**Kick-off: contest rover**

The university's robotics team has entered a desert Mars-rover contest. It needs one rover this year, early enough for the drivers to practise. This is a six-wheeled rover, driven by radio from out of sight, with a gripping arm and a camera mast.

What it must do:
- Lift 5 kg off the ground, gripped 50 mm up and 200 mm ahead of the front tyres, and hold it 0.95 m from the arm's shoulder. Objects are up to 80 mm across.
- Drive at 0.75 m/s and turn on the spot on firm ground.
- Pass over stones 250 mm high between its wheels. Keep all six wheels down with a 100 mm stone under any one.
- Take a strike of 1,200 N at any wheel without bending.
- Run for 1.2 hours at an average of 350 W. The team's chargers suit 22.2 V lithium packs with XT90 plugs.
- Work in dry sand and dust at up to 40 °C.
- Stop all motion when someone standing behind it hits a red button.

The target mass is 50 kg, ready to drive without a load; every kilogram above that costs points. With the arm folded it must fit a van bay 1.6 m long, 1.1 m wide and 1.4 m high.

Between runs the team has ten minutes and hand tools to change batteries or reach the electronics.

Bought parts, material and outside work may cost €25,000. The university's metal workshop builds it as a one-off. There is no money for moulds, and the workshop can't heat-treat anything longer than 300 mm.

---

**What the desert and the 5 kg ask**

1. I size for 63 kg, load included. A wheel that skids sideways at a friction of 0.8 asks 63 × 9.81 / 6 × 0.8 × 0.12 m = 9.9 N·m.

2. At full reach the load sits 1.08 m from the shoulder, which makes 53 N·m. The arm's own 7.2 kg, centred near 0.47 m, adds 33. The shoulder must hold 86 N·m.

**Six wheels on the ground, and a way out for the electronics**

3. Front and middle wheels share a bogie on each side, and each rear wheel has its own sprung leg. A differential between the sides would need a bar across the body. A rear cross-bogie would stand where the electronics drawer comes out. Sprung legs leave both places free. The price is that two springs, 1.7 N/mm each at the wheel, are all that holds the body in pitch.

4. The rover steers by skidding. Steered corner wheels would add four gearmotors to the budget and to a tight mass, while 12 N·m a wheel already turns it.

5. Legs and bogies are 15 mm plates of 7075-T6, cut flat by laser. For one rover, that costs less than milled or welded limbs.

**A frame that can't be heat-treated**

6. The frame is welded from 6061 tube and left as welded, so I allow 105 MPa at the welds. A strike on a rear wheel at full bump puts 3.25 kN on the shock's mount, 114 mm outside the rail. That is 370 N·m, split into 286 upright and 236 level. A solid 40 × 30 mm rear beam sees 286/6.0 + 236/8.0 = 77 MPa. A 40 × 30 × 4 tube would see 117, so this one beam is solid.

**Motors inside the wheels**

7. A wheel motor with its brake is 136 mm long. Wholly inboard of the leg, it would end against the body's side. So it sits in a turned tube inside the wheel, and only its tail passes the leg.

8. The wheel runs on a 6810 and a 6004 bearing, 82 mm apart, one each side of the tyre's middle. An Oldham coupling passes torque to the axle but no side load, so the gearhead doesn't carry the rover.

**An arm that swings from rear to front**

9. The shoulder turns through 170°. A single cylinder's lever would fall to about a tenth of its best at the ends of that sweep. Worm drives give the same torque at every angle. Power-off brakes hold them, so the worms needn't lock themselves.

10. Torque asked and given, in N·m:

| Axis | Asked | Rated |
|---|---|---|
| Wheel | 9.9 | 12 |
| Turntable, on a 15° side slope | 22 | 30 |
| Shoulder | 86 | 100 |
| Elbow | 45 | 60 |
| Wrist | 28 | 35 |
| Roll, 5 kg held 100 mm off its axis | 5 | 6 |

11. The shoulder's worm set has 45 mm centres. At 100 N·m its teeth carry 3.0 kN. The 35 mm set would carry 4.0 kN there, so it serves only elbow and wrist, at a rated 2.4 kN or less. The shoulder gives 28 W at 16°/s. Through 70% in the gearhead and 50% in the worm that asks 80 W of a 100 W motor.

12. Each link is a pair of 4 mm plates. At the upper arm's first window, 86 N·m gives about 25 MPa. Dowels carry torque from hubs and gearboxes into the plates.

13. A slewing ring takes the arm's tipping moment. The turntable's worm wheel is clamped in a friction clutch set to 60 N·m, so a knock on the arm slips it before the teeth break.

14. Three fingers close on an object from all sides. One lead screw pulls all three through links, with 850 N at its nut. I estimate 90 N at each pad when nearly closed, so holding 49 N needs a friction of about 0.2.

**Seeing, stopping and servicing**

15. One camera pans and tilts on the mast, on two servos rated at 1 N·m. Two more watch the gripper. The stop button stands on its own post at the rear. It opens the contactor and sets all eleven brakes.

16. The electronics sit in one drawer with 360 mm of travel. A lid would leave the boards deep in the body, under the frame. The drawer's harness ends in one plug that mates as it shuts, so no cable has to bend as it opens. Both packs ride on a hatch in the belly, behind one latch.

**Bought parts**

Gearmotors, bearings, slewing ring, shocks, dampers, tyres, slides, packs, radios, cameras and servos are bought. A gear cutter makes the worm sets to drawing.

**Cables**

- Wheel cables run up the legs' inner faces, and each wheel has its own plug.
- Two 11 mm looms rise through the turntable's 27 mm bore. A loop below takes ±170° of twist.
- A slip ring feeds the grip motor, so the roll is endless.

**Making one rover**

- Frame: tube is sawn and welded. Flanges are tapped after welding.
- Legs, gussets and arm plates: laser-cut, with pivots and dowel holes reamed.
- Gear housings: milled from block. Both worm bearings share one through bore, so they line up.
- Wheels, axles and pivots: turned, with related seats in one chucking where they can be reached.
- Body and drawer: laser-cut and folded 5052 sheet.
- Mast brackets, hand-camera brackets and fingertips: sintered nylon, which needs no mould.
- Arm dowel holes are reamed through the mating pieces together. Those pieces are marked and don't interchange, which a one-off can accept.

**Order of assembly**

1. Weld, tap and paint the frame.
2. Fit fans, filter mats and drawer to the tub, hang it under the frame, then add hatch, deck and panels.
3. Bolt on gussets and pivots, then struts, legs and wheels.
4. Build the arm from turntable to wrist, then add roll drive, gripper and hand cameras.
5. Fit stop post, mast and radios. Plug the looms, set the current limits and the wheel lock, calibrate and weigh.

**Check against the brief**

- 5 kg at 0.95 m: met. With the upper arm at its limit, 10° above level, the pads reach 390 cos 10° + 205 + 489 = 1,078 mm.
- Pick-up 200 mm ahead: met, 248 mm with the pads 50 mm up.
- 80 mm objects: met, 96 mm between opposite pad radii.
- 0.75 m/s: met, 70 rpm × π × 0.24 m = 0.88 m/s.
- Turning on the spot: to be tested; the torque suffices at a friction of 0.8.
- 250 mm stones: met, if they are under 430 mm wide and so pass between the wheel motors' cables. The hatch latch clears 346 mm, and the body's rear edge about 300 with both rear legs at full bump.
- 100 mm stone: missed under a rear wheel. The rear wheels have 26 + 88 = 114 mm between them, but equal springs split the stone into 50 up and 50 down, and the far leg stops at 26. The rear must ride lower, with 50 mm of droop left under a load in the gripper, on softer springs and with shorter bump rubbers, as today's would stiffen the near leg after 40 mm. Both have to be worked out and tested, and the body may pitch more. Under a front or middle wheel, the stone lifts that bogie's pivot by 50 mm and takes 25 of the 26 mm of droop behind it. A load in the gripper uses up the rest, so this case needs the lower rear too.
- 1,200 N strike: missed at the rear legs. The rear beam is safe, but I estimate 480 MPa at a rear leg's first slot, and 15 mm plate of 7075-T6 is guaranteed a yield of only about 470. No cable tie uses that slot, so it must be closed. The other slots, the bogies' included, then have to be calculated, and the limbs tested.
- 1.2 hours: to be tested, as the margin is thin. Two 12 Ah packs hold 533 Wh, and the usual 80% of that gives 533 × 0.8 / 350 = 1.22 h. Packs of 10 Ah would save about 0.6 kg but give only 1.01 h. The larger ones stand 70 mm high, so the turntable's two cables cross over the arm's looms, clear of the packs.
- Chargers: met, with 22.2 V packs on XT90 plugs.
- 50 kg: missed. Wheels 8.8, legs 12.8, struts 1.4, body and frame 21.8, drawer 2.5, arm with turntable 10.0 and mast head 0.3 add up to 57.6 kg. The worm sets, the brakes and the stiff frame are the main cause. Will the team take the lost points for nearly 8 kg, or ask less of the arm?
- Van bay: met, 1,390 × 934 × 1,200 mm.
- Radio from out of sight: to be tested over the contest's distances.
- Dust and 40 °C: to be tested. Wheel bearings are sealed and felt rings shut the turntable's gear. Bare fans would blow dust onto the boards, so each of the four has a filter mat, which pulls off to be shaken out. The cooling behind the mats belongs in the test.
- Stop button and ten-minute service: to be tested. After a stop, 5 kg held 100 mm off the roll's axis would turn the gripper with 5 N·m. So the roll motor has a power-off brake too, which holds 0.05 × 93 × 55 / 17 = 15 N·m.
- €25,000: not costed. Skid steering, flat plates and shared gearboxes serve it. Quotes must settle the sum before anything is ordered, and show whether parts arrive early enough for the drivers to practise.

One more weakness comes with the soft rear. With 5 kg at full reach ahead, I estimate only 20 N left on each rear wheel. Drivers must draw a load in before they move off. Out of sight they may forget it and tip the rover, so the controller locks the wheels while the arm is out. How far out is safe has to be tested. Until then it frees them only with the arm folded, which holds a load just behind the front axles.

The model that follows doesn't have the lower rear yet, with its softer springs and shorter bump rubbers, and its rear legs still have their first slots. These hold up its release.

design.py (build123d, millimetres) builds the pieces and their assembly, and ends with product, the parts list, where each made piece names the folder of its shop programs. Part 1 of 6:

FILE: design.py
"""Six-wheeled student Mars rover: two damped bogies, two sprung rear legs, a five-axis arm and a camera mast.

x points to the rear, z up; the origin is on the floor under the middle axle.
"""

from collections import namedtuple
from math import acos, asin, atan2, cos, degrees, hypot, pi, radians, sin, sqrt, tan

from build123d import *


# ---------------------------------------------------------------- sizes

NEAR, FAR = SIDES = (-1, 1)
CLEAR = {3: 3.4, 4: 4.5, 5: 5.5, 6: 6.6}
PITCH = {3: 0.5, 4: 0.7, 5: 0.8, 6: 1.0, 8: 1.25}
CLINCH_HOLE = {3: 4.2, 4: 5.4, 5: 6.4}
TIGHT, SLIP = 0.02, 0.05  # off the holes of dowels and pressed bearings; the play of pilots, hexagons and pins
K5, BUSH_GRIP = 0.01, 0.06  # on the shafts of pressed bearings; on polymer bushes as sold
COUNTERSINK = {3: 6.75, 5: 11.25}
SELF_TAP_PILOT, LEAD_IN, BROACH_PILOT = 2.3, 0.5, 0.4  # a broach starts in a hole a little over its flats
EDGE_BREAK = 0.25  # on both sides of the cut edges of legs, arm plates and skins that are too long to tumble

# Welded frame of square and rectangular tube
TUBE, TUBE_WALL, FRAME_Z, FLANGE = 30, 3, 505, 8
RAIL_WIDTH, OUTRIGGER_WIDTH, REAR_BEAM_WIDTH, HEAVY_WALL = 60, 40, 40, 4  # rails, outriggers, stays and rear beam lie flat, as high as the square tube
FRAME_TOP, FRAME_UNDER = FRAME_Z + TUBE / 2, FRAME_Z - TUBE / 2
BODY_HALF = 165
RAIL_Y, RAIL_INSIDE = BODY_HALF - TUBE / 2, BODY_HALF - RAIL_WIDTH  # the line of its screws, and its inner face
BOGIE_X, DAMPER_X, LEG_X, SHOCK_X = -290, -130, 220, 424
CROSS_X = (DAMPER_X, LEG_X)
BEAM_OFFSET = 35
RAIL_FRONT, RAIL_REAR, DECK_REAR = BOGIE_X + BEAM_OFFSET + TUBE / 2, SHOCK_X - TUBE / 2, SHOCK_X + TUBE / 2
RAIL_MIDDLE, FRAME_REAR = (RAIL_FRONT + RAIL_REAR) / 2, RAIL_REAR + REAR_BEAM_WIDTH
MOUNT_Y = 250  # outer face of gussets and star flanges
MOUNT_CIRCLE, MOUNT_HOLE = 56, 24
ARM_BASE_X, ARM_BASE_HALF = (-60, 50), 60
MAST_PLATE, MAST_RIB, MAST_DRAIN = (70, 84), (24, 18, 6), 8
RIVET_NUT, TUB_SCREWS_X, ACCESS_HOLE = (7, 11), [RAIL_MIDDLE + x for x in (-270, -85, 85, 270)], 10

# Suspension
TYRE_D, TYRE_WIDTH, TYRE_LUGS = 240, 120, 16
TYRE_LUG = [(-3, -2, 9, 119.8), (16, 7, 13, 119.8), (35, 14, 15, 117.5), (50, 17, 17, 112), (60, 18, 18, 101)]  # across, sweep angle, width, radius
AXLE_Z = TYRE_D / 2
LEG_Y, LEG_THICK, BOSS_D = 300, 15, 72  # 7075 plate, for a wheel strike of 1,200 N
BOGIE_REACH, BOGIE_DROP, BOGIE_SLOPE, BOGIE_WIDTH, BOGIE_KNEE, BOGIE_SWING = 290, 290, 26, 34, 308, 30
BOGIE_Z = AXLE_Z + BOGIE_DROP
BOGIE_SLOTS, BOGIE_SLOT, DAMPER_EYE = (90, 166, 238), (60, 18), 128
LEG_LENGTH, LEG_WIDTH, LEG_SLOTS, LEG_SLOT, SHOCK_EYE = 520, 42, (94, 219, 323, 427), (80, 17), 158
LEG_SLOPE = degrees(asin((FRAME_Z - AXLE_Z) / LEG_LENGTH))
LEG_RANGE = (-4.5, 13)  # the shock's stroke: 26 mm of droop and 88 of bump at the wheel
GUSSET_HALF, GUSSET_TOP, GUSSET_WINDOW, GUSSET_WINDOW_D = 67, 127, 58, 44
GUSSET_THICK = 10
BEAM_END = MOUNT_Y - GUSSET_THICK - FLANGE  # of the front beams, under flange and gusset
GUSSET_SCREWS = [(-56, 113), (-14, 113), (14, 113), (56, 113), (-56, 71), (56, 71)]
PIVOT_D, PIVOT_LENGTH, PIVOT_RECESS, PIN_D, PIN_PILOT = 70, 42, 6, 20, 16
PIVOT_POCKET, PIVOT_POCKET_CIRCLE, PIVOT_COUNTERBORE = (16, 30), 48, (9.5, 30)
BUSH_D, BUSH_LENGTH, BUSH_FLANGE_D, BUSH_FLANGE, END_PLAY = 23, 16.5, 30, 1.5, 0.2
PIN_SHOULDER = PIVOT_RECESS - BUSH_FLANGE - END_PLAY
PIN_THREAD, PIN_RELIEF, PIN_SOCKET = (12, 1.75), (9.4, 3), (8, 12)
CAP_CIRCLE, CAP_THICK = 52, 5
STRUT_Y, EYE_D, EYE_BORE, EYE_WIDTH = 279, 18, 12, 15.6
SLEEVE_D, SLEEVE_BORE, SLEEVE_COLLAR, SLEEVE_LENGTH, SLEEVE_WASHER = 20, 8.2, 13, 29, 1.6
DAMPER_OFFSET, DAMPER_D, DAMPER_ENDS, DAMPER_ROD = 22, 24, (-70, 94), 14  # a wheel strike with the bogie at its stop pulls 4.4 kN: 270 MPa in the rod
DAMPER_BORE, DAMPER_PISTON, DAMPER_BUFFER = 20, 8, (19, 6)
SHOCK_D, SHOCK_TOP, SHOCK_PISTON, SHOCK_COLLAR, SHOCK_SEAT, BUMP_RUBBER = 24, 88, 8, (26, 32), 16, (24, 19)
SPRING_D, SPRING_WIRE, SPRING_COILS, SPRING_FREE, SPRING_PILOT = 38, 4, 8, 120, (29.5, 3)  # 8.3 N/mm, 1.7 at the wheel; it carries the body as drawn, and still presses at full droop

# Wheel drive, along the axle from the leg's outer face
MOTOR_TUBE_D, MOTOR_TUBE_PILOT, MOTOR_TUBE_CIRCLE, MOTOR_TUBE_FLANGE = 50, 48, 58, 8
MOTOR_TUBE_BORE, RIM_WALL = 45, 2
WHEEL_MOTOR_D, WHEEL_MOTOR_LENGTH, WHEEL_MOTOR_FACE, WHEEL_MOTOR_CIRCLE, WHEEL_MOTOR_PILOT, WHEEL_BRAKE = 42, 120, 72, 30, 20, (36, 16)
WHEEL_SHAFT, WHEEL_SHAFT_COLLAR, WHEEL_KEYWAY = 12, 15, (4, 7.8)
COUPLING_D, COUPLING_BORE, COUPLING_GAP, DOG_HUB, DOG_ENDS, DOG_FLANGE, DOG = 36, 38, 0.2, 22, (75, 95), 4, (6, 7.5)  # Oldham coupling
SPIDER_THICK, SPIDER_NOTCH = 8, 10
AXLE_START = DOG_ENDS[1] + SPIDER_THICK + 2 * COUPLING_GAP
INNER_BEARING, OUTER_BEARING, CIRCLIP_AT, NOSE_END = 28, 108, 120, 124.5  # 6810 and 6004, both sealed, one each side of the tyre's middle
TUBE_SEAT_END, TUBE_RELIEF, RING_FLANGE, RING_LIP, RING_GRIP = 37, 49.6, 1.5, (60, 2), 0.05
AXLE_HEX, AXLE_END, AXLE_BORE, AXLE_BORE_END, AXLE_THREAD, AXLE_RELIEF = 17, 152, 11, 114, (16, 1.5), 13.8
KEYED_SHAFT, MOTOR_KEYWAY = 8, (3, 5.2)  # the shaft of the arm's gearmotors, with its DIN 6885 key
CIRCLIP_GROOVE = (44.5, 1.85)  # DIN 472 42 x 1.75
TYRE_MIDDLE, RIM_D, RIM_SEAT, RIM_LIP = 85, 97, 84, 4
RIM_START, RIM_WEB, RIM_SPLIT = 28, 126, 134
RIM_FACE = RIM_SPLIT + RIM_LIP
HUB_D, HUB_PILOT, HUB_FACE, HUB_CIRCLE = 62, 30, 143, 48
HEX_START, HEX_END, THREAD_START = CIRCLIP_AT - 0.5, HUB_FACE - 1.5, HUB_FACE + 1

# Body
SKIN, BEND_R, BODY_FLOOR, TUB_LIP = 1.5, 2, 366, 28
BODY_FRONT, BODY_REAR, DECK_LAP = -270, 417, 8
DECK_SCREWS_X = [RAIL_MIDDLE + x for x in (-300, -185, 0, 185, 300)]
DECK_TOP, FLOOR_TOP = FRAME_TOP + SKIN, BODY_FLOOR + SKIN
PANEL, PANEL_FRONT, PANEL_REAR, PANEL_HEIGHT = 2.5, -160, 432, 118
FAN, FAN_DEPTH, FAN_HOLES, FAN_OPENING, FAN_X, FAN_Z = 80, 25, 71.5, 76, (-63, 154), 428
GUARD, GUARD_RINGS, FILTER = 1, (6, 15, 23, 31), (90, 4)
WALL_SCREWS_X, WALL_SCREWS_Z = BODY_FRONT + 13, (390, 465)
GROMMET_HOLE, PAIR_OFF, THIN_OFF = 22, 4.3, 6.3  # from its middle to the cables that share a hole
WALL_GROMMETS, ARM_SOCKETS_Y, WALL_PORT_Z = (-120, 120), {"Arm": 84, "Signal": 60}, 458
SIDE_GROMMET, DECK_GROMMET, MAST_SOCKET = (216, 466), (320, 0), (375, 0)
SWITCH_AT, RECEIVER_AT, SWITCH_HOLE = (320, 70), (255, 0), 22
BATTERY, BATTERY_PITCH, CRADLE_SCREW_Y, CRADLE_FLOOR, CRADLE_RECESS = (65, 177, 70), 80, 83, 6, (9, 4)
HATCH, HATCH_OPENING, HATCH_X, HATCH_LATCH_Y = (180, 288, 2), (158, 264), -177, -110  # in the belly
HINGE_Y, HINGE_DROP, HINGE_SPAN, HINGE_LENGTH, HINGE_LEAF, HATCH_SWING = 145, 5, 100, 40, 3, 90
HINGE_KNUCKLE, HINGE_LUG = (9, 16), 3.5
HINGE_SCREWS = {leaf: [(side * 12, y) for side in SIDES] for leaf, y in (("fixed", 10), ("moving", -19))}
BATTERY_X = [HATCH_X + side * BATTERY_PITCH / 2 for side in SIDES]
PACK_FUSE, PACK_FUSE_Y, PACK_FUSE_SCREW, PACK_PLUG = (24, 38, 22), 107, 25, (10, 21, 16)
TERMINAL, TERMINAL_X, TERMINAL_SCREW_Y = (30, 172, 40), -77, 94

# Drawer
SLIDE_Z, SLIDE_HIGH, SLIDE_THICK, SLIDE_ENDS, SLIDE_SCREWS_X, DRAWER_TRAVEL = 378.5, 17, 10, (-60, 412), (40, 208, 400), 360
TRAY, TRAY_UNDER, TRAY_ENDS, TRAY_SCREWS_X = 2, 371, (-57, 412), (-30, 170, 360)
TRAY_TOP, TRAY_HALF = TRAY_UNDER + TRAY, BODY_HALF - SKIN - SLIDE_THICK
DRAWER_FACE, DRAWER_SCREWS = BODY_REAR + 0.5, [(400, y) for y in (-120, -40, 40, 120)]
HANDLE_Z, HANDLE_SPAN, LATCH_Z, LATCH_TURN, LATCH_LUG = 420, 96, 468, 90, 30
STANDOFF, PCB = 10, 1.6
DRIVER, DRIVER_AT = (90, 60), [(x, y) for y in (-98, 98) for x in (21, 116, 211)]
DRIVER_IN, DRIVER_OUT, DRIVER_SIGNALS = (-38, 0), (38, 0), (-28, 0)
POWER_BOARD, POWER_BOARD_AT = (130, 110), (159, 0)
POWER_PLUS, POWER_MINUS, POWER_LOGIC, POWER_COIL, POWER_CONTROL, POWER_RAILS = (-34, 0), (-54, 0), (44, -20), (36.5, 16), (20, 17.5), (58, 0)
POWER_OUT_X, POWER_OUT_Y = (-39, -15, 9, 39), 47
CONTROLLER, CONTROLLER_AT = (133, 70), (304, 0)
BOARD_INSET = 4
CONTACTOR, FUSE, CONVERTER, RECEIVER, STUD = (48, 56, 42), (24, 56, 22), (60, 56, 22), (50, 56, 14), 16
LOGIC_FUSE, VIDEO_SWITCH = (16, 56, 22), (24, 56, 14)
CONTACTOR_AT, FUSE_AT, LOGIC_FUSE_AT, CONVERTER_AT, VIDEO_SWITCH_AT, MODULE_SCREW = (60, 0), (6, 0), (-20, 0), [(296, -98), (296, 98)], (360, -98), 36
DRAWER_PLUG, PLUG_GAP, PLUG_NOSE, GUIDE_PIN, GUIDE_PIN_Y = (30, 172, 30), 1, (10, 136, 20), (6, 16), 77  # it mates with the terminal block as the drawer shuts
DRAWER_PLUG_X = TERMINAL_X + TERMINAL[0] / 2 + PLUG_GAP + DRAWER_PLUG[0] / 2
HARNESS_Z, COMB_X, COMB_THICK, COMB_LEG_Y, COMB_BAR = 446, (33, 184), 8, 61, (-17, 5)  # the bar's edges, from the harness
MAIN_LEAD, SIGNAL_LOOM, DRIVER_LEAD, VIDEO_LEAD, LOGIC_LEAD = 8, 9, 7, 6, 4
LANES = {"minus": (0, MAIN_LEAD), "fused": (STUD, MAIN_LEAD), "rails": (27, SIGNAL_LOOM), "logic": (-27, LOGIC_LEAD), "video": (-49, VIDEO_LEAD),
         **{("controller", side): (side * 38, SIGNAL_LOOM) for side in SIDES}, **{(row, side): (side * (80 - 10 * row), DRIVER_LEAD) for row in range(3) for side in SIDES}}

# Worm drives
# Single-start sets, made to this drawing by a gear cutter: a case-hardened, ground worm and a throated wheel of aluminium bronze. thread is half its length, end half the housing's
WormSet = namedtuple("WormSet", "module worm_d teeth centres face outside thread end")
SHOULDER_SET = WormSet(2.5, 22, 27, 45, 20, 74, 16, 43)  # 3.0 kN on the teeth at 100 N m
JOINT_SET = WormSet(2, 20, 25, 35, 16, 56, 13, 36)  # elbow and wrist: 2.4 kN at 60 N m
TURN_SET = JOINT_SET._replace(teeth=35, centres=45, face=14, outside=76)
BACKLASH, WORM_BACKLASH = 0.06, 0.16
WORM_JOURNAL, WORM_NECK, WORM_TAIL_D, WORM_TAIL, WORM_SLOT = 12 + K5, 14.5, 11.8, 19, 16
BOX_HALF, BOX_FOOT, BOX_POCKET, COVER_FACE, WHEEL_HUB = 17, 32, 57, 25, 13.5
COVER_SCREWS, COVER_DOWEL, END_SCREW = (30, 13), 32, 13.5
MOUNT_LENGTH, MOUNT_FLANGE, MOUNT_WALL, WORM_CAP, SHIM = 24, 7, 4, 7, 0.5
WORM_BEARING, WORM_BEARING_WIDTH, BEARING_PROUD, WORM_CLEAR, DRIVER_WAY = 28, 8, 2, 22, 6  # 7001 AC
SHAFT_BEARING, COVER_BORE = 32, 27  # 6002
SMALL_SHAFT, POT_SOCKET, POT_FLAT, POT_PIN, POT_PIN_AT = 6, 10, 2.5, 2.5, 8.5
GEARHEAD_D, GEARHEAD_LENGTH, GEARHEAD_CIRCLE, GEARHEAD_PILOT = 32, 43, 26, 16
ARM_MOTOR_LENGTH, SMALL_MOTOR_LENGTH, ARM_BRAKE = 72, 57, (22, 14)
SHAFT_D, SHAFT_HEX, SHAFT_END, KEY, KEYSEAT, KEYWAY = 15, 12, 37, (5, 25), 3, 10.1  # DIN 6885
LINK_HUB_D, LINK_HUB_CIRCLE, LINK_HUB_NOSE = 36, 27, 20
SHAFT_SHOULDER, SET_SCREW_AT = WHEEL_HUB + 9, SHAFT_END - 4
SHAFT_HEX_START = SHAFT_SHOULDER - END_PLAY
SHOULDER_FOOT, SHOULDER_POCKET, SHOULDER_BELLY, FOOT_SCREWS = 34, 75, 79, (33.5, 8)  # the belly sinks into the turntable plate
CHEEK_FACE, CHEEK_SCREWS, CHEEK_RECESS, CHEEK_SPIGOT, CHEEK_BOSS = 24, (38.5, 17), (8, 3), 3, (50, 11)
SHOULDER_BEARING, CHEEK_BORE, SHOULDER_WHEEL_HUB = 42, 37, SHAFT_SHOULDER - 12  # 6004
SHOULDER_SHAFT_D, SHOULDER_HEX, SHOULDER_WHEEL_HEX, SHOULDER_HUB_D, SHOULDER_HUB_CIRCLE, SHOULDER_HUB_NOSE = 20, 17, 21, 46, 36, 26
POT_FACE, POT_FOOT_SCREWS, POT_SKEW, POT_STAND_FOOT = 47, (53, 62), 20, (-38, -16, 64)

# Turntable
TURN_X, CABLE_HOLE = -300, 36
PEDESTAL_D, PEDESTAL_POCKET, PEDESTAL_TOP, PEDESTAL_SPIGOT, PEDESTAL_NOTCH = 108, 79, 22, 3, 23.5
BASE_TOP = FRAME_TOP + FLANGE
PEDESTAL_Z = BASE_TOP + BOX_HALF
SLEW_Z, SLEW_D, SLEW_BORE, SLEW_RACE, SLEW_HIGH = PEDESTAL_Z + PEDESTAL_TOP, 142, 84, 110, 14
SLEW_INNER_CIRCLE, SLEW_OUTER_CIRCLE, SLEW_COUNTERBORE = 97, 130, (9.5, 5.5)
DOWEL_SLOT = 1  # between its ends' centres; it takes up the scatter of the slewing ring's two dowel holes
TABLE_D, TABLE_RING, TABLE_THICK, TABLE_WINDOW, LOOM_SLOT = 152, 3, 6, (45, 49), (24, 54)
TABLE_UNDER = SLEW_Z + SLEW_HIGH + TABLE_RING
TABLE_TOP = TABLE_UNDER + TABLE_THICK
SPINDLE_D, SPINDLE_BORE, SPINDLE_CIRCLE, SPINDLE_FLANGE, SPINDLE_DOWEL = 58, 27, 40, 18, (27, -21)
SPINDLE_SLOT = [(12, 27), (24, 16), (44, 8)]  # reach and depth of its steps
CLUTCH_BORE, CLUTCH_THICK, CLUTCH_GAP, CLUTCH_WASHER = 48, 5, 0.3, 1
STOP_PIN, STOP_TIP, STOP_DROP, STOP_LUG = (6, 24), 30, 11, (34.5, 4)
TOP_FELT, LOOM_BUSH, LOOM_BUSH_COLLAR, LOOM_BUSH_END = (77.4, 4), 30, (32, 3), FRAME_UNDER - 4
RING_POT, RING_POT_TAIL, RING_POT_LEAD, WIPER = (42, 60, 0.7), 6, (0, 35), 8
WIPER_AT = (0, -sum(RING_POT[:2]) / 4)  # opposite the tail, so that the track's gap lies in the 20 degrees that it never visits

SHOULDER_Z = TABLE_TOP + SHOULDER_FOOT
SHOULDER_POSE, ELBOW_POSE, WRIST_POSE = 43, 102, 74
TURN_RANGE, SHOULDER_RANGE, ELBOW_RANGE, WRIST_RANGE = (-170, 170), (0, 170), (-10, 140), (-90, 110)
PLATE, HUB_WINDOW, SPACER_D, SPACER_THREAD = 4, 38, 10, 10
UPPER_WINDOW, FORE_WINDOW = 31, 29  # hexagons, across corners
UPPER_ARM, UPPER_WIDTH, UPPER_WINDOWS, ELBOW_SKEW = 390, 54, (45, 118, 191, 264, 334), 8
BRACE_AT, BRACE_LENGTH, BRACE_THICK, BRACE_WINDOW = (264, -20), 96, 12, 30  # beyond the sweep of the shoulder's motor
BRACE_SCREWS, BRACE_DOWELS = 28, 41  # from its middle
FOREARM, FORE_WIDTH, FORE_WINDOWS = 205, 46, (58, 153)
FORE_SPACERS = [(x, y) for x in (90, 118) for y in (-15, 15)]
HAND_END, HAND_WINDOWS = 190, (56, 126)

# Roll drive and gripper, along the hand from the wrist axis
ROLL_START, ROLL_LENGTH, ROLL_TOP, ROLL_UNDER, ROLL_SIDE_SCREWS = 160, 30, 53, 20, (-12, 23)
ROLL_MIDDLE = ROLL_START + ROLL_LENGTH / 2
ROLL_DOWELS, CLAMP_SLEEVE_D = [(184, -13), (166, 25)], 6
HOME_SWITCH, HOME_SWITCH_HOLE, HOME_CIRCLE, HOME_ANGLE, MAGNET, MAGNET_HOLE = 4, 4.1, 42, 50, (6, 3), 6.1
ROLL_BEARINGS, ROLL_TEETH, PINION_TEETH = (165, 181), 55, 17
ROLL_CENTRES = (ROLL_TEETH + PINION_TEETH) / 2
ROLL_GEAR_GRIP, PINION_HUB_LENGTH = 0.06, 7
ROLL_GEAR, ROLL_GEAR_SEAT, ROLL_GEAR_HUB, PINION_HUB, ROLL_MOTOR_FACE, ROLL_MOTOR_CIRCLE = (192, 200), 22, 23.8, 14, 186, 22
ROLL_BEARING, ROLL_BORE, ROLL_SHOULDER, HOLDER_SCREW = 32, 28, ROLL_BEARINGS[1] + 7, 20  # 6804
ROLL_MOTOR, ROLL_MOTOR_PILOT, GRIP_MOTOR = (28, 70), 12, (25, 62)
ROLL_MOTOR_POCKET, GRIP_MOTOR_POCKET, WIRE_BORE, SPINDLE_GROOVE = 28.5, (27, 72), 8, (19, 1.3)  # DIN 471 20 x 1.2
PALM, PALM_THICK, PALM_CIRCLE, GRIP_MOTOR_CIRCLE, GRIP_MOTOR_PILOT = 281, 10, 42, 19, 12
CAGE, CAGE_THICK, CAGE_SCREWS, NOSE_SCREW, NOSE_THICK = (PALM + PALM_THICK, 386), 6, (31, 41), 36, 5
SCREW_JOURNAL, THRUST_D, THRUST_HIGH, NOSE_BUSH, NOSE_FLANGE = 5, 12, 4, (7, 4), (11, 1)  # F5-12M
GRIP_SHAFT, CROSS_PIN, CROSS_PIN_AT = 15, (2.5, 10), 290
SCREW_TAIL_D, SCREW_TAIL, SCREW_BORE, SCREW_SLOT, SCREW_NECK = 11, (287, 303), (SMALL_SHAFT + 0.1, 11), (2.6, 6), (6.4, 3)
SCREW_SHOULDER, SCREW_WASHER, SCREW_END = CAGE[1] - THRUST_HIGH, CAGE[1] + NOSE_THICK + NOSE_FLANGE[1] + 0.1, 401
FINGER_PIVOT, FINGER_PIN, NUT_PIN, TIP_SCREWS, TIP_SLEEVE_D = (286, 58), (378, 58), (350, 15), [(397, 67), (434, 63)], 7
FINGER_TIP, PAD_FACE, PAD = 517, 48, (56, 10, 2)
FINGER_GAP, FINGER_BAR, EAR = 5.4, 3, 5
NUT_FORK, NUT_ENDS, NUT_TRAVEL, LEAD_SCREW = 344, (330, 356), (-18.4, 1.3), (8, PITCH[8])
LINK_LENGTH = hypot(FINGER_PIN[0] - NUT_PIN[0], FINGER_PIN[1] - NUT_PIN[1])
STALK_ROOT, STALK_LENGTH, STALK_CAMERA = (130, ROLL_TOP), 164, 148
STALK_SLOPE = 39
SIDE_CAMERA, SIDE_ARM, SMALL_CAMERA, SMALL_CAMERA_SCREW = (288, -24, -96), 5, (28, 28, 24), 10

# Mast
MAST_X, MAST_D, MAST_WALL, MAST_SEAM, MAST_TOP, MAST_CIRCLE = 480, 50, 2, 592, 982, 64
MAST_FOOT_SCREW, MAST_CAP_SCREW, MAST_INLET, MAST_OUTLET, MAST_PORT = 607, 972, 640, 948, 16
MAST_SCREW_ANGLES = (60, 300)
CAP_TOP, TILT_Z, TILT_POSE, PAN_RANGE, TILT_RANGE = 1010, 1078, 6, (-170, 170), (-45, 45)
SERVO, SERVO_AXIS, SERVO_EARS, SERVO_HOLES, HORN, HORN_CIRCLE = (40, 20, 36), 10, (7.5, 10), (48, 10), 4, 14
YOKE_Z, YOKE_BASE = CAP_TOP + SERVO_EARS[1] + HORN, 5
CAMERA, CAMERA_PLATE, CAMERA_SCREW, CAMERA_LEADS, CAMERA_PLUG, CAMERA_BOOT = (76, 50, 50), 3, 30, 15, 18, 44
TILT_SERVO_Y = CAMERA[1] / 2 + CAMERA_PLATE + HORN
BOOM_Z, BOOM_LENGTH, BOOM_ARM, BOOM_FLARE, BOOM_SCREW, AERIAL_PLATE = 912, 168, (18, 16), (60, 28), 10, (120, 150, 3)
RADIO, RADIO_AT, RADIO_SCREW = (32, 50, 100), (-36, 3), 56
TRANSMITTER, TRANSMITTER_AT, TRANSMITTER_SCREW = (14, 36, 70), (34, 28), 41
STOP_Y, STOP_Z, POST_D, POST_WALL, POST_FLANGE, POST_TOP, POST_PORT, POST_PORT_Z = 90, 610, 44, 3, (68, 6), 4, 8, 540  # the stop button's post, beside the mast

# Cables and their ties
WHEEL_CABLE, LOOM, LOOM_TAIL, TURN_CABLE, STOP_CABLE, RECEIVER_CABLE, SENSOR_CABLE, TIE = 8, 11, 7, 6, 4, 3, 2.5, (3.6, 1)
SOCKET_BACK, SOCKET_SHELL, SLIM_PLUG, SLIM_PLUG_END, SLIM_NOSE = 18, 40, 15, 37, (12, 8)  # the arm's slim plugs pass through the turntable beside the other loom
WHEEL_PLUG, INLINE_PLUGS = (9, 17, 34), {"Lead plug": (10, 18, 28), "Sensor plug": (7, 22), "Video plug": (8, 30)}
CABLE_OFF, BOGIE_CABLE, LEG_CABLE = 5, -14, -15  # off the leg's inner face; below its middle line
BOGIE_TIES, LEG_TIES, UPPER_TIE, FORE_TIE = (150, 245), (219, 323), 191, 61
INNER_FORK, OUTER_FORK, LOOM_LOW = -200, (-341, 415), 370  # each side of the front wall; the foot of the looms' loop
LOOM_CLIMB = (-2, -25, 35)  # its foot in the spindle, and its slope
UPPER_LOOMS, FORE_LOOM = [(-6, -37), (-21, -37)], (0, -47.5)  # outside the far plates


# ---------------------------------------------------------------- tools for modelling


def polar(radius, angle):
    return radius * cos(radians(angle)), radius * sin(radians(angle))


def turn(point, angle):
    x, y = point
    return x * cos(radians(angle)) - y * sin(radians(angle)), x * sin(radians(angle)) + y * cos(radians(angle))


def bolt_circle(count, diameter, start=0):
    return [polar(diameter / 2, start + 360 * k / count) for k in range(count)]


def corners(x, y):
    return [(x, y), (-x, y), (-x, -y), (x, -y)]


def board_holes(size, at=(0, 0)):
    return [(at[0] + x, at[1] + y) for x, y in corners(size[0] / 2 - BOARD_INSET, size[1] / 2 - BOARD_INSET)]


def facing(point, way):
    """A place on a face: Z points out of the metal, as a screw's head does."""
    return Location(Plane(point, z_dir=way))


def on_top(points, z):
    return [Pos(x, y, z) for x, y in points]


def underneath(points, z):
    return [Pos(x, y, z) * Rot(180, 0, 0) for x, y in points]


def chamfered(points):
    """The outline of a turned piece from (diameter, z); a third number is a chamfer at that corner."""
    spots, outline = [Vector(p[0] / 2, p[1]) for p in points], []
    for k, (point, spot) in enumerate(zip(points, spots)):
        neighbours = (spots[k - 1], spots[(k + 1) % len(spots)])
        outline += [spot + (n - spot).normalized() * point[2] for n in neighbours] if len(point) > 2 else [spot]
    return [(2 * spot.X, spot.Y) for spot in outline]


def half_section(*points):
    return Plane.XZ * Face(Wire.make_polygon([(d / 2, z) for d, z in chamfered(points)]))


def rounded(*points):
    """A polygon from (x, y); a third number is the radius at that corner."""
    face = Face(Wire.make_polygon([p[:2] for p in points]))
    for x, y, radius in (p for p in points if len(p) > 2):
        face = face.fillet_2d(radius, [face.vertices().sort_by_distance((x, y, 0))[0]])
    return face if face.normal_at().Z > 0 else -face


def bent(fold, thick):
    """The section of a bent sheet from the corners of its middle line."""
    with BuildSketch() as section:
        with BuildLine():
            FilletPolyline(*fold, radius=max(BEND_R, thick) + thick / 2)
        trace(line_width=thick)
    return section.sketch


def tip_diameter(module, teeth):
    return module * (teeth + 2)


def toothed_outline(teeth, up, down):
    """Teeth between two flanks, each a list of (radius, angle) from root to tip; one tooth is on +X."""
    edges, step = [], 360 / teeth
    curve = lambda points: Edge.make_three_point_arc(*points) if len(points) == 3 else Edge.make_spline([Vector(p) for p in points])
    for middle in (k * step for k in range(teeth)):
        rising, falling = ([polar(r, middle + angle) for r, angle in flank] for flank in (up, down))
        edges += [curve(rising), Edge.make_line(rising[-1], falling[-1]), curve(falling[::-1])]
        edges += [Edge.make_line(falling[0], polar(up[0][0], middle + step + up[0][1]))]
    return Face(Wire(edges))


def gear_outline(module, teeth):
    """Involute teeth of 20 degrees."""
    pitch = module * teeth / 2
    base, tip, root = pitch * cos(radians(20)), pitch + module, pitch - 1.25 * module
    involute = lambda r: degrees(tan(acos(min(base / r, 1))) - acos(min(base / r, 1)))
    half = lambda r: 90 / teeth - degrees(BACKLASH / 2 / pitch) + involute(pitch) - involute(r)
    return toothed_outline(teeth, *([(r, way * half(r)) for r in (root, pitch - 0.2 * module, tip)] for way in SIDES))


def rod(diameter, start, end, mode=Mode.ADD):
    """A cylinder along Z, at the current locations."""
    add(Solid.make_cylinder(diameter / 2, end - start, Plane.XY.offset(start)), mode=mode)


def block(x, y, z, mode=Mode.ADD):
    """A box from three (from, to) pairs."""
    add(Solid.make_box(x[1] - x[0], y[1] - y[0], z[1] - z[0], Plane((x[0], y[0], z[0]))), mode=mode)


def holes(places, diameter, depth):
    with Locations(*places):
        rod(diameter, -depth, 0, Mode.SUBTRACT)


def blind_holes(places, diameter, depth):
    """Drilled holes that end in the point of a 140 degree drill."""
    point = diameter / 2 / tan(radians(70))
    with Locations(*places):
        add(Solid.revolve(half_section((0, 0), (diameter, 0), (diameter, -depth), (0, -depth - point)), 360, Axis.Z), mode=Mode.SUBTRACT)


def tapped_holes(places, size, depth):
    """Blind threads: the core hole goes 2.5 pitches deeper."""
    blind_holes(places, size - PITCH[size], depth + 2.5 * PITCH[size])
    holes(places, size, depth)


def countersunk_holes(places, size, depth):
    holes(places, CLEAR[size], depth)
    with Locations(*places):
        add(Solid.revolve(half_section((0, 0), (COUNTERSINK[size], 0), (0, -COUNTERSINK[size] / 2)), 360, Axis.Z), mode=Mode.SUBTRACT)


def hexagon(across_flats, rotation=0):
    return rounded(*bolt_circle(6, across_flats / cos(radians(30)), rotation))


def cross_outline(reach, width, blend):
    """Four round-ended arms along X and Y."""
    with BuildSketch() as cross:
        SlotCenterToCenter(2 * reach, width)
        SlotCenterToCenter(2 * reach, width, rotation=90)
        fillet(cross.vertices().sort_by_distance((0, 0, 0))[:4], blend)
    return cross.sketch


def sector(radius, start, end):
    rim = Edge.make_three_point_arc(*(polar(radius, angle) for angle in (start, (start + end) / 2, end)))
    return Face(Wire([Edge.make_line((0, 0), rim @ 0), rim, Edge.make_line(rim @ 1, (0, 0))]))


# ---------------------------------------------------------------- places that several pieces share


def damper_reach(swing):
    """From the damper's clamp to its eye, along the rod, and the rod's slope, with the middle wheel raised by swing."""
    x, z = polar(DAMPER_EYE, swing - BOGIE_SLOPE)
    dx, dz = DAMPER_X - BOGIE_X - x, FRAME_Z - BOGIE_Z - z
    reach = sqrt(dx * dx + dz * dz - DAMPER_OFFSET**2)
    return reach, degrees(atan2(dz, dx) - atan2(DAMPER_OFFSET, reach))


def shock_reach(swing):
    """The shock from eye to eye, and its slope, with the rear wheel raised by swing."""
    x, z = polar(SHOCK_EYE, swing - LEG_SLOPE)
    return hypot(SHOCK_X - LEG_X - x, z), degrees(atan2(-z, SHOCK_X - LEG_X - x))


DAMPER_REACH, DAMPER_SLOPE = damper_reach(0)
DAMPER_TRAVEL = [DAMPER_REACH - damper_reach(swing)[0] for swing in (-BOGIE_SWING, BOGIE_SWING)]
SHOCK_REACH, SHOCK_SLOPE = shock_reach(0)
SHOCK_TRAVEL = [SHOCK_REACH - shock_reach(swing)[0] for swing in LEG_RANGE]
SPRING_FITTED = SHOCK_REACH - SHOCK_SEAT - SHOCK_COLLAR[1]
MOUNT_SCREWS = bolt_circle(4, MOUNT_CIRCLE, 45)
MOTOR_TUBE_SCREWS = bolt_circle(4, MOTOR_TUBE_CIRCLE, 45)
SLEW_INNER_SCREWS = bolt_circle(8, SLEW_INNER_CIRCLE, 22.5)
SLEW_SHORT_SCREWS, SLEW_LONG_SCREWS = SLEW_INNER_SCREWS[::7], SLEW_INNER_SCREWS[1:7]  # the rear two stand over the worm
SLEW_OUTER_SCREWS, SLEW_DOWELS = bolt_circle(6, SLEW_OUTER_CIRCLE, 30), bolt_circle(2, SLEW_OUTER_CIRCLE)
SPINDLE_DOWELS = [(side * SPINDLE_DOWEL[0], SPINDLE_DOWEL[1]) for side in SIDES]
POT_STAND_SCREWS = [(POT_STAND_FOOT[0] + 5, POT_STAND_FOOT[2] - 6), (POT_STAND_FOOT[1] - 5, POT_STAND_FOOT[2] - 6)]
LINK_HUB_SCREWS, LINK_HUB_DOWELS = bolt_circle(4, LINK_HUB_CIRCLE, 45), bolt_circle(2, LINK_HUB_CIRCLE, 90)
SHOULDER_HUB_SCREWS, SHOULDER_HUB_DOWELS = (corners(*polar(SHOULDER_HUB_CIRCLE / 2, angle)) for angle in (22.5, 67.5))
CLUTCH_SCREWS = bolt_circle(6, SPINDLE_CIRCLE)
COVER_DOWELS = bolt_circle(2, 2 * COVER_DOWEL)
ELBOW_SCREWS, ELBOW_DOWELS = ([(UPPER_ARM + x, y) for x, y in (turn(p, ELBOW_SKEW) for p in points)] for points in (corners(*COVER_SCREWS), COVER_DOWELS))
PINION_SCREW = facing((0, PINION_HUB / 2, ROLL_GEAR[1] + PINION_HUB_LENGTH / 2), (0, 1, 0))
HOME_AT = polar(HOME_CIRCLE / 2, HOME_ANGLE)
SERVO_SCREWS = [(SERVO[0] / 2 - SERVO_AXIS + x, y) for x, y in corners(SERVO_HOLES[0] / 2, SERVO_HOLES[1] / 2)]
FAN_SCREWS = corners(FAN_HOLES / 2, FAN_HOLES / 2)
CRADLE_SCREWS = [(0, side * CRADLE_SCREW_Y) for side in SIDES]
MODULE_SCREWS = [(0, side * MODULE_SCREW) for side in SIDES]
MODULES = {"Contactor": CONTACTOR_AT, "Main fuse": FUSE_AT, "Logic fuse": LOGIC_FUSE_AT, "12 V converter": CONVERTER_AT[0], "6 V converter": CONVERTER_AT[1], "Video switch": VIDEO_SWITCH_AT}
BOARDS = [*((DRIVER, at) for at in DRIVER_AT), (POWER_BOARD, POWER_BOARD_AT), (CONTROLLER, CONTROLLER_AT)]

# Middle lines of the bent sheets
TUB_Y, TUB_LOW, TUB_HIGH = BODY_HALF - SKIN / 2, BODY_FLOOR + SKIN / 2, FRAME_UNDER - SKIN / 2
TUB_FOLD = [(TUB_LIP - BODY_HALF, TUB_HIGH), (-TUB_Y, TUB_HIGH), (-TUB_Y, TUB_LOW), (TUB_Y, TUB_LOW), (TUB_Y, TUB_HIGH), (BODY_HALF - TUB_LIP, TUB_HIGH)]
WALL_FOLD = [(BODY_FRONT + 24, SKIN - TUB_Y), (BODY_FRONT + SKIN / 2, SKIN - TUB_Y), (BODY_FRONT + SKIN / 2, TUB_Y - SKIN), (BODY_FRONT + 24, TUB_Y - SKIN)]
PANEL_FOLD = [(TUBE / 2 - PANEL / 2, PANEL_HEIGHT), (TUBE / 2 - PANEL / 2, PANEL / 2), (-12, PANEL / 2)]
TRAY_Y, TRAY_LOW, TRAY_HIGH = TRAY_HALF - TRAY / 2, TRAY_UNDER + TRAY / 2, SLIDE_Z + SLIDE_HIGH / 2
TRAY_FOLD = [(-TRAY_Y, TRAY_HIGH), (-TRAY_Y, TRAY_LOW), (TRAY_Y, TRAY_LOW), (TRAY_Y, TRAY_HIGH)]
DRAWER_FOLD = [(DRAWER_FACE - 27, TRAY_TOP + TRAY / 2), (DRAWER_FACE + TRAY / 2, TRAY_TOP + TRAY / 2), (DRAWER_FACE + TRAY / 2, FRAME_UNDER - 1)]
POT_BRACKET_FOLD = [(-12, POT_FACE + SKIN / 2), (43, POT_FACE + SKIN / 2), (43, COVER_FACE + PLATE + SKIN / 2), (67, COVER_FACE + PLATE + SKIN / 2)]
POT_STAND_FOLD = [(POT_FACE + SKIN / 2, SHOULDER_FOOT + 13), (POT_FACE + SKIN / 2, SKIN / 2), (POT_STAND_FOOT[2], SKIN / 2)]


# ---------------------------------------------------------------- frame


def frame_tube(length, width=TUBE, wall=TUBE_WALL):
    with BuildPart() as tube:
        with BuildSketch(Plane.YZ):
            Rectangle(width, TUBE)
            Rectangle(width - 2 * wall, TUBE - 2 * wall, mode=Mode.SUBTRACT)
        extrude(amount=length)
    return tube.part


def make_rail():
    """Rivet nuts in its top take the deck; the tub's screws pass through the top and clamp the bottom wall. Turned end for end, it fits the other side."""
    deck, tub = (on_top([(x - RAIL_FRONT, (RAIL_WIDTH - TUBE) / 2) for x in row], TUBE / 2) for row in (DECK_SCREWS_X, TUB_SCREWS_X))
    with BuildPart() as rail:
        add(frame_tube(RAIL_REAR - RAIL_FRONT, RAIL_WIDTH, HEAVY_WALL))
        holes(deck, RIVET_NUT[0], HEAVY_WALL)
        holes(tub, ACCESS_HOLE, HEAVY_WALL)
        holes(tub, CLEAR[5], TUBE)
    return rail.part


def vented_tube(length, width=TUBE, wall=TUBE_WALL):
    with BuildPart() as tube:
        add(frame_tube(length, width, wall))
        holes(underneath([(length / 2, 0)], -TUBE / 2), CLEAR[3], wall)  # vent for welding
    return tube.part


def make_front_beam():
    return vented_tube(2 * BEAM_END)


def make_rear_beam():
    """Solid, and in one piece from shock to shock: a wheel strike of 1,200 N bends it with 370 N m at the rail's weld."""
    with BuildPart() as beam:
        with BuildSketch(Plane.YZ):
            Rectangle(REAR_BEAM_WIDTH, TUBE)
        extrude(amount=2 * (MOUNT_Y - FLANGE))
    return beam.part


def make_cross_tube():
    return vented_tube(2 * RAIL_INSIDE)


def make_outrigger():
    return frame_tube(MOUNT_Y - FLANGE - BODY_HALF, OUTRIGGER_WIDTH, HEAVY_WALL)


def make_frame_stay():
    """From the damper's outrigger to the front beam: the pull of a bogie at its stop goes back to the gusset, and not round through the rail."""
    return vented_tube(DAMPER_X - OUTRIGGER_WIDTH / 2 - RAIL_FRONT, OUTRIGGER_WIDTH, HEAVY_WALL)


def make_beam_flange():
    """Closes both front beams and takes the gusset; its origin is the bogie's axis."""
    with BuildPart() as flange:
        with BuildSketch():
            add(rounded((-65, 62, 6), (65, 62, 6), (65, GUSSET_TOP - 3, 10), (-65, GUSSET_TOP - 3, 10)))
            with Locations((0, GUSSET_WINDOW)):
                Circle(GUSSET_WINDOW_D / 2 - 2, mode=Mode.SUBTRACT)
        extrude(amount=FLANGE)
        holes(on_top(GUSSET_SCREWS, FLANGE), 6, FLANGE)
    return flange.part


def mount_flange(outline):
    """Welded on an outrigger or an end of the rear beam, and tapped for screws that come from outside."""
    with BuildPart() as flange:
        extrude(outline, amount=FLANGE)
        holes(on_top(MOUNT_SCREWS, FLANGE), 5, FLANGE)
        holes([Pos(0, 0, FLANGE)], MOUNT_HOLE, FLANGE)
    return flange.part


def make_star_flange():
    return mount_flange(cross_outline(MOUNT_CIRCLE / 2 + 3, 27, 8).rotate(Axis.Z, 45))


def make_pivot_flange():
    return mount_flange(Circle(PIVOT_D / 2))


def make_arm_base():
    with BuildPart() as base:
        with BuildSketch():
            add(rounded(*((x, side * ARM_BASE_HALF, 20) for side in SIDES for x in ARM_BASE_X[::-side])))
            Circle(CABLE_HOLE / 2, mode=Mode.SUBTRACT)
        extrude(amount=FLANGE)
        holes(on_top(SLEW_LONG_SCREWS, FLANGE), 5, FLANGE)
        holes(on_top([RING_POT_LEAD], FLANGE), CLEAR[3], FLANGE)
    return base.part


def make_mast_plate():
    """Carries the mast, and beside it the stop button's post."""
    (length, width), back = MAST_PLATE, FRAME_REAR - MAST_X
    near, far = -width / 2, STOP_Y + width / 2
    with BuildPart() as plate:
        extrude(rounded((back, near), (back + length, near, 30), (back + length, far, 30), (back, far)), amount=FLANGE)
        holes(on_top(bolt_circle(4, MAST_CIRCLE, 45) + [(x, STOP_Y + y) for x, y in MOUNT_SCREWS], FLANGE), 5, FLANGE)
        holes(on_top([(0, 0), (0, STOP_Y)], FLANGE), MAST_DRAIN, FLANGE)
    return plate.part


def make_mast_rib():
    length, depth, thick = MAST_RIB
    with BuildPart() as rib:
        extrude(rounded((0, 0), (0, -depth), (6, -depth), (length, -4), (length, 0)), amount=thick)
    return rib.part


# ---------------------------------------------------------------- suspension


def make_gusset():
    with BuildPart() as gusset:
        with BuildSketch() as outline:
            with BuildLine():
                Polyline((-GUSSET_HALF, 90), (-GUSSET_HALF, GUSSET_TOP), (GUSSET_HALF, GUSSET_TOP), (GUSSET_HALF, 90))
                right = TangentArc((GUSSET_HALF, 90), polar(38, -30), tangent=(0, -1))
                mirror(right, Plane.YZ)
                ThreePointArc(polar(38, -30), polar(38, -90), polar(38, -150))
            make_face()
            fillet(outline.vertices().group_by(Axis.Y)[-1], 14)
            with Locations((0, GUSSET_WINDOW)):
                Circle(GUSSET_WINDOW_D / 2, mode=Mode.SUBTRACT)
            Circle(MOUNT_HOLE / 2, mode=Mode.SUBTRACT)
        extrude(amount=GUSSET_THICK)
        holes(on_top([*GUSSET_SCREWS, (-28, 89), (28, 89)], GUSSET_THICK), CLEAR[6], GUSSET_THICK)
        holes(on_top(MOUNT_SCREWS, GUSSET_THICK), 5, GUSSET_THICK)
    return gusset.part


def leg_holes(axles, eye, cap_angle):
    holes([Pos(0, 0, LEG_THICK)], PIN_PILOT, LEG_THICK)
    holes(on_top(bolt_circle(4, CAP_CIRCLE, cap_angle), LEG_THICK), CLEAR[5], LEG_THICK)
    holes(on_top(axles, LEG_THICK), MOTOR_TUBE_PILOT + 0.4, LEG_THICK)
    holes(on_top([(x + u, y + v) for x, y in axles for u, v in MOTOR_TUBE_SCREWS], LEG_THICK), CLEAR[5], LEG_THICK)
    holes(on_top([eye], LEG_THICK), 8, LEG_THICK)


def make_bogie():
    """One plate carries the front and the middle wheel."""
    edge = lambda x, off: (x, off / cos(radians(BOGIE_SLOPE)) - x * tan(radians(BOGIE_SLOPE)))
    half, axles = BOGIE_WIDTH / 2, [(side * BOGIE_REACH, -BOGIE_DROP) for side in SIDES]
    with BuildPart() as bogie:
        with BuildSketch():
            add(rounded(edge(0, half), (*edge(BOGIE_KNEE, half), 4), (BOGIE_KNEE, -BOGIE_DROP), (272, -BOGIE_DROP), (272, -210, 40),
                        (*edge(238, -half), 20), (*edge(38, -half), 30), (0, edge(38, -half)[1])))
            add(rounded((*edge(295, 4), 10), (*edge(243, 4), 9), (295, -228, 10)), mode=Mode.SUBTRACT)
            with Locations(*(polar(at, -BOGIE_SLOPE) for at in BOGIE_SLOTS)):
                SlotOverall(*BOGIE_SLOT, rotation=-BOGIE_SLOPE, mode=Mode.SUBTRACT)
            mirror(about=Plane.YZ)
            with Locations((0, 0), *axles):
                Circle(BOSS_D / 2)
        extrude(amount=LEG_THICK, dir=(0, 0, 1))
        leg_holes(axles, polar(DAMPER_EYE, -BOGIE_SLOPE), 0)
    return bogie.part


def make_rear_leg():
    with BuildPart() as leg:
        with BuildSketch() as outline:
            Rectangle(LEG_LENGTH, LEG_WIDTH, align=(Align.MIN, Align.CENTER))
            with Locations((0, 0), (LEG_LENGTH, 0)):
                Circle(BOSS_D / 2)
            fillet(outline.vertices().filter_by(lambda v: abs(abs(v.Y) - LEG_WIDTH / 2) < 0.01), 15)
            with Locations(*((at, 0) for at in LEG_SLOTS)):
                SlotOverall(*LEG_SLOT, mode=Mode.SUBTRACT)
        extrude(amount=LEG_THICK)
        leg_holes([(LEG_LENGTH, 0)], (SHOCK_EYE, 0), 0)
    return leg.part

def make_pivot_housing():
    with BuildPart() as housing:
        revolve(half_section((36, 0, LEAD_IN), (PIVOT_D, 0, 1), (PIVOT_D, PIVOT_LENGTH, 1), (BUSH_D, PIVOT_LENGTH, LEAD_IN),
                             (BUSH_D, PIVOT_RECESS, LEAD_IN), (36, PIVOT_RECESS)), Axis.Z)
        holes(on_top(MOUNT_SCREWS, PIVOT_LENGTH), CLEAR[5], PIVOT_LENGTH)
        holes(on_top(MOUNT_SCREWS, PIVOT_LENGTH), *PIVOT_COUNTERBORE)
        blind_holes(on_top(bolt_circle(4, PIVOT_POCKET_CIRCLE), PIVOT_LENGTH), *PIVOT_POCKET)
    return housing.part


def make_pivot_pin():
    """Its flange turns with the leg, and has four holes that let the housing's screws and their driver through; the M12 end takes washer and locknut."""
    flange, leg, journal = PIVOT_LENGTH + BUSH_FLANGE, LEG_Y - MOUNT_Y, PIN_D - 0.04
    size, (neck, relief) = PIN_THREAD[0], PIN_RELIEF
    with BuildPart() as pin:
        revolve(half_section((0, -14), (size, -14, 1.2), (size, 0), (neck, 0), (neck, relief), (size, relief), (size, PIN_SHOULDER),
                             (journal, PIN_SHOULDER, LEAD_IN), (journal, flange),
                             (PIVOT_D, flange, LEAD_IN), (PIVOT_D, leg, LEAD_IN), (PIN_PILOT - SLIP, leg), (PIN_PILOT - SLIP, leg + 9, LEAD_IN), (0, leg + 9)), Axis.Z)
        blind_holes([Pos(0, 0, leg + 9)], *PIN_SOCKET)
        holes(on_top(bolt_circle(4, CAP_CIRCLE), leg), 5, leg - flange)
        holes(on_top(MOUNT_SCREWS, leg), PIVOT_COUNTERBORE[0], leg - flange)
    return pin.part


def make_cross_cap():
    with BuildPart() as cap:
        extrude(cross_outline(CAP_CIRCLE / 2, 18, 8), amount=CAP_THICK)
        holes(on_top(bolt_circle(4, CAP_CIRCLE), CAP_THICK), CLEAR[5], CAP_THICK)
        holes([Pos(0, 0, CAP_THICK)], 8, CAP_THICK)
    return cap.part


def make_strut_cross():
    with BuildPart() as cross:
        extrude(cross_outline(MOUNT_CIRCLE / 2 + 1, 17, 8).rotate(Axis.Z, 45), amount=FLANGE)
        countersunk_holes(on_top(MOUNT_SCREWS, FLANGE), 5, FLANGE)
        holes([Pos(0, 0, FLANGE)], 8, FLANGE)
    return cross.part


def make_strut_sleeve():
    """An M8 screw clamps it to its plate, and the strut's eye turns on it."""
    journal = EYE_BORE - SLIP
    with BuildPart() as spacer:
        revolve(half_section((SLEEVE_BORE, 0), (SLEEVE_D, 0, LEAD_IN), (SLEEVE_D, SLEEVE_COLLAR, LEAD_IN), (journal, SLEEVE_COLLAR),
                             (journal, SLEEVE_LENGTH, LEAD_IN), (SLEEVE_BORE, SLEEVE_LENGTH)), Axis.Z)
    return spacer.part


def make_shock_spring():
    with BuildPart() as spring:
        with BuildSketch():
            Circle(SPRING_D / 2)
            Circle(SPRING_D / 2 - SPRING_WIRE, mode=Mode.SUBTRACT)
        extrude(amount=SPRING_FITTED)
    return spring.part


# ---------------------------------------------------------------- wheel


def make_motor_tube():
    """Holds the gearmotor behind a wall, and before it the coupling, the 6004 bearing and its DIN 472 circlip. The 6810 bearing floats on its outside."""
    wall, groove, pilot, seat = WHEEL_MOTOR_FACE + 4, CIRCLIP_AT + CIRCLIP_GROOVE[1], WHEEL_MOTOR_PILOT + 2 * SLIP, MOTOR_TUBE_D - 0.03
    with BuildPart() as tube:
        revolve(half_section((MOTOR_TUBE_BORE, -3, LEAD_IN), (MOTOR_TUBE_PILOT, -3, LEAD_IN), (MOTOR_TUBE_PILOT, 0), (70, 0, LEAD_IN), (70, MOTOR_TUBE_FLANGE, LEAD_IN),
                             (seat, MOTOR_TUBE_FLANGE), (seat, TUBE_SEAT_END), (TUBE_RELIEF, TUBE_SEAT_END + 2), (TUBE_RELIEF, NOSE_END, LEAD_IN),
                             (42, NOSE_END, LEAD_IN), (42, groove), (CIRCLIP_GROOVE[0], groove), (CIRCLIP_GROOVE[0], CIRCLIP_AT), (42, CIRCLIP_AT), (42, OUTER_BEARING),
                             (COUPLING_BORE, OUTER_BEARING), (COUPLING_BORE, wall), (DOG_HUB + 1, wall), (DOG_HUB + 1, DOG_ENDS[0] - 0.5), (pilot, DOG_ENDS[0] - 0.5),
                             (pilot, WHEEL_MOTOR_FACE), (MOTOR_TUBE_BORE, WHEEL_MOTOR_FACE)), Axis.Z)
        holes(on_top(MOTOR_TUBE_SCREWS, MOTOR_TUBE_FLANGE), 5, MOTOR_TUBE_FLANGE)
        holes(on_top(bolt_circle(4, WHEEL_MOTOR_CIRCLE), wall), CLEAR[3], 4)
    return tube.part


def mill_dogs(start, angle):
    """Leaves two dogs of a turned ring."""
    with Locations(Rot(0, 0, angle), Rot(0, 0, angle + 180)):
        block((-COUPLING_D, COUPLING_D), ((DOG[0] - SLIP) / 2, COUPLING_D), (start, start + DOG[1]), Mode.SUBTRACT)


def make_drive_dog():
    """Keyed on the gearmotor's shaft, between its collar and the spider."""
    (start, face), (key, key_top) = DOG_ENDS, WHEEL_KEYWAY
    with BuildPart() as dog:
        revolve(half_section((WHEEL_SHAFT, start, LEAD_IN), (DOG_HUB, start, LEAD_IN), (DOG_HUB, face - DOG_FLANGE), (COUPLING_D, face - DOG_FLANGE, LEAD_IN),
                             (COUPLING_D, face + DOG[1], LEAD_IN), (DOG_HUB, face + DOG[1]), (DOG_HUB, face), (WHEEL_SHAFT, face)), Axis.Z)
        mill_dogs(face, 90)
        block((0, key_top), (-key / 2, key / 2), DOG_ENDS, Mode.SUBTRACT)
    return dog.part


def make_spider():
    """The gearmotor's dogs slide in two of its notches and the axle's in the other two, so that torque passes and side load doesn't."""
    with BuildPart() as spider:
        with BuildSketch():
            Circle(COUPLING_D / 2)
            with PolarLocations(SPIDER_NOTCH + COUPLING_D / 4, 4):
                SlotCenterToCenter(COUPLING_D / 2, DOG[0], mode=Mode.SUBTRACT)
        extrude(amount=SPIDER_THICK)
    return spider.part


def axle_outline():
    size, seat, tips, back = AXLE_THREAD[0], 20 + K5, AXLE_START - DOG[1], OUTER_BEARING - 1
    return [(0, AXLE_START), (DOG_HUB, AXLE_START), (DOG_HUB, tips), (COUPLING_D, tips, LEAD_IN), (COUPLING_D, back, LEAD_IN), (26, back), (26, OUTER_BEARING),
            (seat, OUTER_BEARING), (seat, HEX_END, 1), (AXLE_RELIEF, HEX_END), (AXLE_RELIEF, THREAD_START), (size, THREAD_START), (size, AXLE_END, 1), (0, AXLE_END)]


def make_axle():
    """Two dogs take the spider; a hexagon drives the hub, an M16 x 1.5 nut holds it."""
    with BuildPart() as axle:
        revolve(half_section(*axle_outline()), Axis.Z)
        blind_holes([Pos(0, 0, AXLE_END)], AXLE_BORE, AXLE_END - AXLE_BORE_END)
        with BuildSketch(Plane.XY.offset(HEX_START)):
            Circle(11)
            add(hexagon(AXLE_HEX - SLIP), mode=Mode.SUBTRACT)
        extrude(amount=HEX_END - HEX_START, mode=Mode.SUBTRACT)
        mill_dogs(AXLE_START - DOG[1], 0)
    return axle.part


def make_wheel_hub():
    """Its sleeve clamps the inner ring of the 6004 bearing."""
    with BuildPart() as hub:
        revolve(half_section((AXLE_HEX + BROACH_PILOT, CIRCLIP_AT), (25, CIRCLIP_AT, LEAD_IN), (25, RIM_WEB), (HUB_PILOT - SLIP, RIM_WEB, LEAD_IN), (HUB_PILOT - SLIP, RIM_FACE),
                             (HUB_D, RIM_FACE, LEAD_IN), (HUB_D, HUB_FACE, 1), (AXLE_HEX + BROACH_PILOT, HUB_FACE)), Axis.Z)
        extrude(Pos(0, 0, CIRCLIP_AT) * hexagon(AXLE_HEX), amount=HUB_FACE - CIRCLIP_AT, mode=Mode.SUBTRACT)
        holes(on_top(bolt_circle(4, HUB_CIRCLE), HUB_FACE), CLEAR[5], HUB_FACE - RIM_FACE)
    return hub.part


def make_bearing_ring():
    """Pressed into the rim's mouth up to its flange, it holds the 6810 bearing against a lip."""
    (_, _, outside, width), (lip, lip_thick) = BEARINGS["6810"], RING_LIP
    face, shoulder, seat, grip = RIM_START - RING_FLANGE, INNER_BEARING + width, outside - TIGHT, RIM_SEAT - 2 * RIM_WALL + RING_GRIP
    with BuildPart() as ring:
        revolve(half_section((seat, face, LEAD_IN), (RIM_SEAT, face, LEAD_IN), (RIM_SEAT, RIM_START), (grip, RIM_START), (grip, shoulder + lip_thick, LEAD_IN),
                             (lip, shoulder + lip_thick), (lip, shoulder), (seat, shoulder)), Axis.Z)
    return ring.part


def make_inner_rim():
    bore = RIM_SEAT - 2 * RIM_WALL
    with BuildPart() as rim:
        revolve(half_section((bore, RIM_START, LEAD_IN), (RIM_D, RIM_START, 1), (RIM_D, RIM_START + RIM_LIP, 1), (RIM_SEAT, RIM_START + RIM_LIP),
                             (RIM_SEAT, RIM_SPLIT, 1), (HUB_PILOT, RIM_SPLIT, LEAD_IN), (HUB_PILOT, RIM_WEB), (bore, RIM_WEB)), Axis.Z)
        holes(on_top(bolt_circle(4, HUB_CIRCLE), RIM_SPLIT), 5, RIM_SPLIT - RIM_WEB)
    return rim.part


def make_outer_rim():
    with BuildPart() as rim:
        revolve(half_section((HUB_PILOT, RIM_SPLIT, LEAD_IN), (RIM_SEAT, RIM_SPLIT, 1), (RIM_SEAT, RIM_FACE), (RIM_D, RIM_FACE, 1), (RIM_D, RIM_FACE + RIM_LIP, 1.5),
                             (HUB_D + 10, RIM_FACE + RIM_LIP), (HUB_D + 4, RIM_FACE), (HUB_PILOT, RIM_FACE, LEAD_IN)), Axis.Z)
        holes(on_top(bolt_circle(4, HUB_CIRCLE), RIM_FACE), CLEAR[5], RIM_LIP)
    return rim.part


# ---------------------------------------------------------------- body and drawer


def in_side_walls(points, y=BODY_HALF):
    return [facing((x, side * y, z), (0, side, 0)) for side in SIDES for x, z in points]


DECK_SCREWS = [(x, side * RAIL_Y) for side in SIDES for x in DECK_SCREWS_X]
TUB_SCREWS = [(x, side * RAIL_Y) for side in SIDES for x in TUB_SCREWS_X]
TERMINAL_SCREWS = [(TERMINAL_X, side * TERMINAL_SCREW_Y) for side in SIDES]
HINGES_AT = [(HATCH_X + side * HINGE_SPAN / 2, HINGE_Y) for side in SIDES]
HINGE_NUTS = {leaf: [(x + u, y + v) for x, y in HINGES_AT for u, v in screws] for leaf, screws in HINGE_SCREWS.items()}
CRADLE_NUTS = [(x, y) for x in BATTERY_X for _, y in CRADLE_SCREWS]
PACK_FUSE_NUTS = [(x + side * PACK_FUSE_SCREW, PACK_FUSE_Y) for x in BATTERY_X for side in SIDES]
WALL_SCREWS = [(WALL_SCREWS_X, z) for z in WALL_SCREWS_Z]
SLIDE_SCREWS = [(x, SLIDE_Z) for x in SLIDE_SCREWS_X]
TRAY_SCREWS = [(x, SLIDE_Z) for x in TRAY_SCREWS_X]
DRAWER_PLUG_SCREWS = [(DRAWER_PLUG_X, side * TERMINAL_SCREW_Y) for side in SIDES]
COMB_SCREWS = [(x, side * COMB_LEG_Y) for x in COMB_X for side in SIDES]
TRAY_NUTS = [(x + u, y + v) for x, y in MODULES.values() for u, v in MODULE_SCREWS] + DRAWER_PLUG_SCREWS + DRAWER_SCREWS
STANDOFFS = [point for size, at in BOARDS for point in board_holes(size, at)]
RECEIVER_SCREWS = [(RECEIVER_AT[0] + u, RECEIVER_AT[1] + v) for u, v in MODULE_SCREWS]
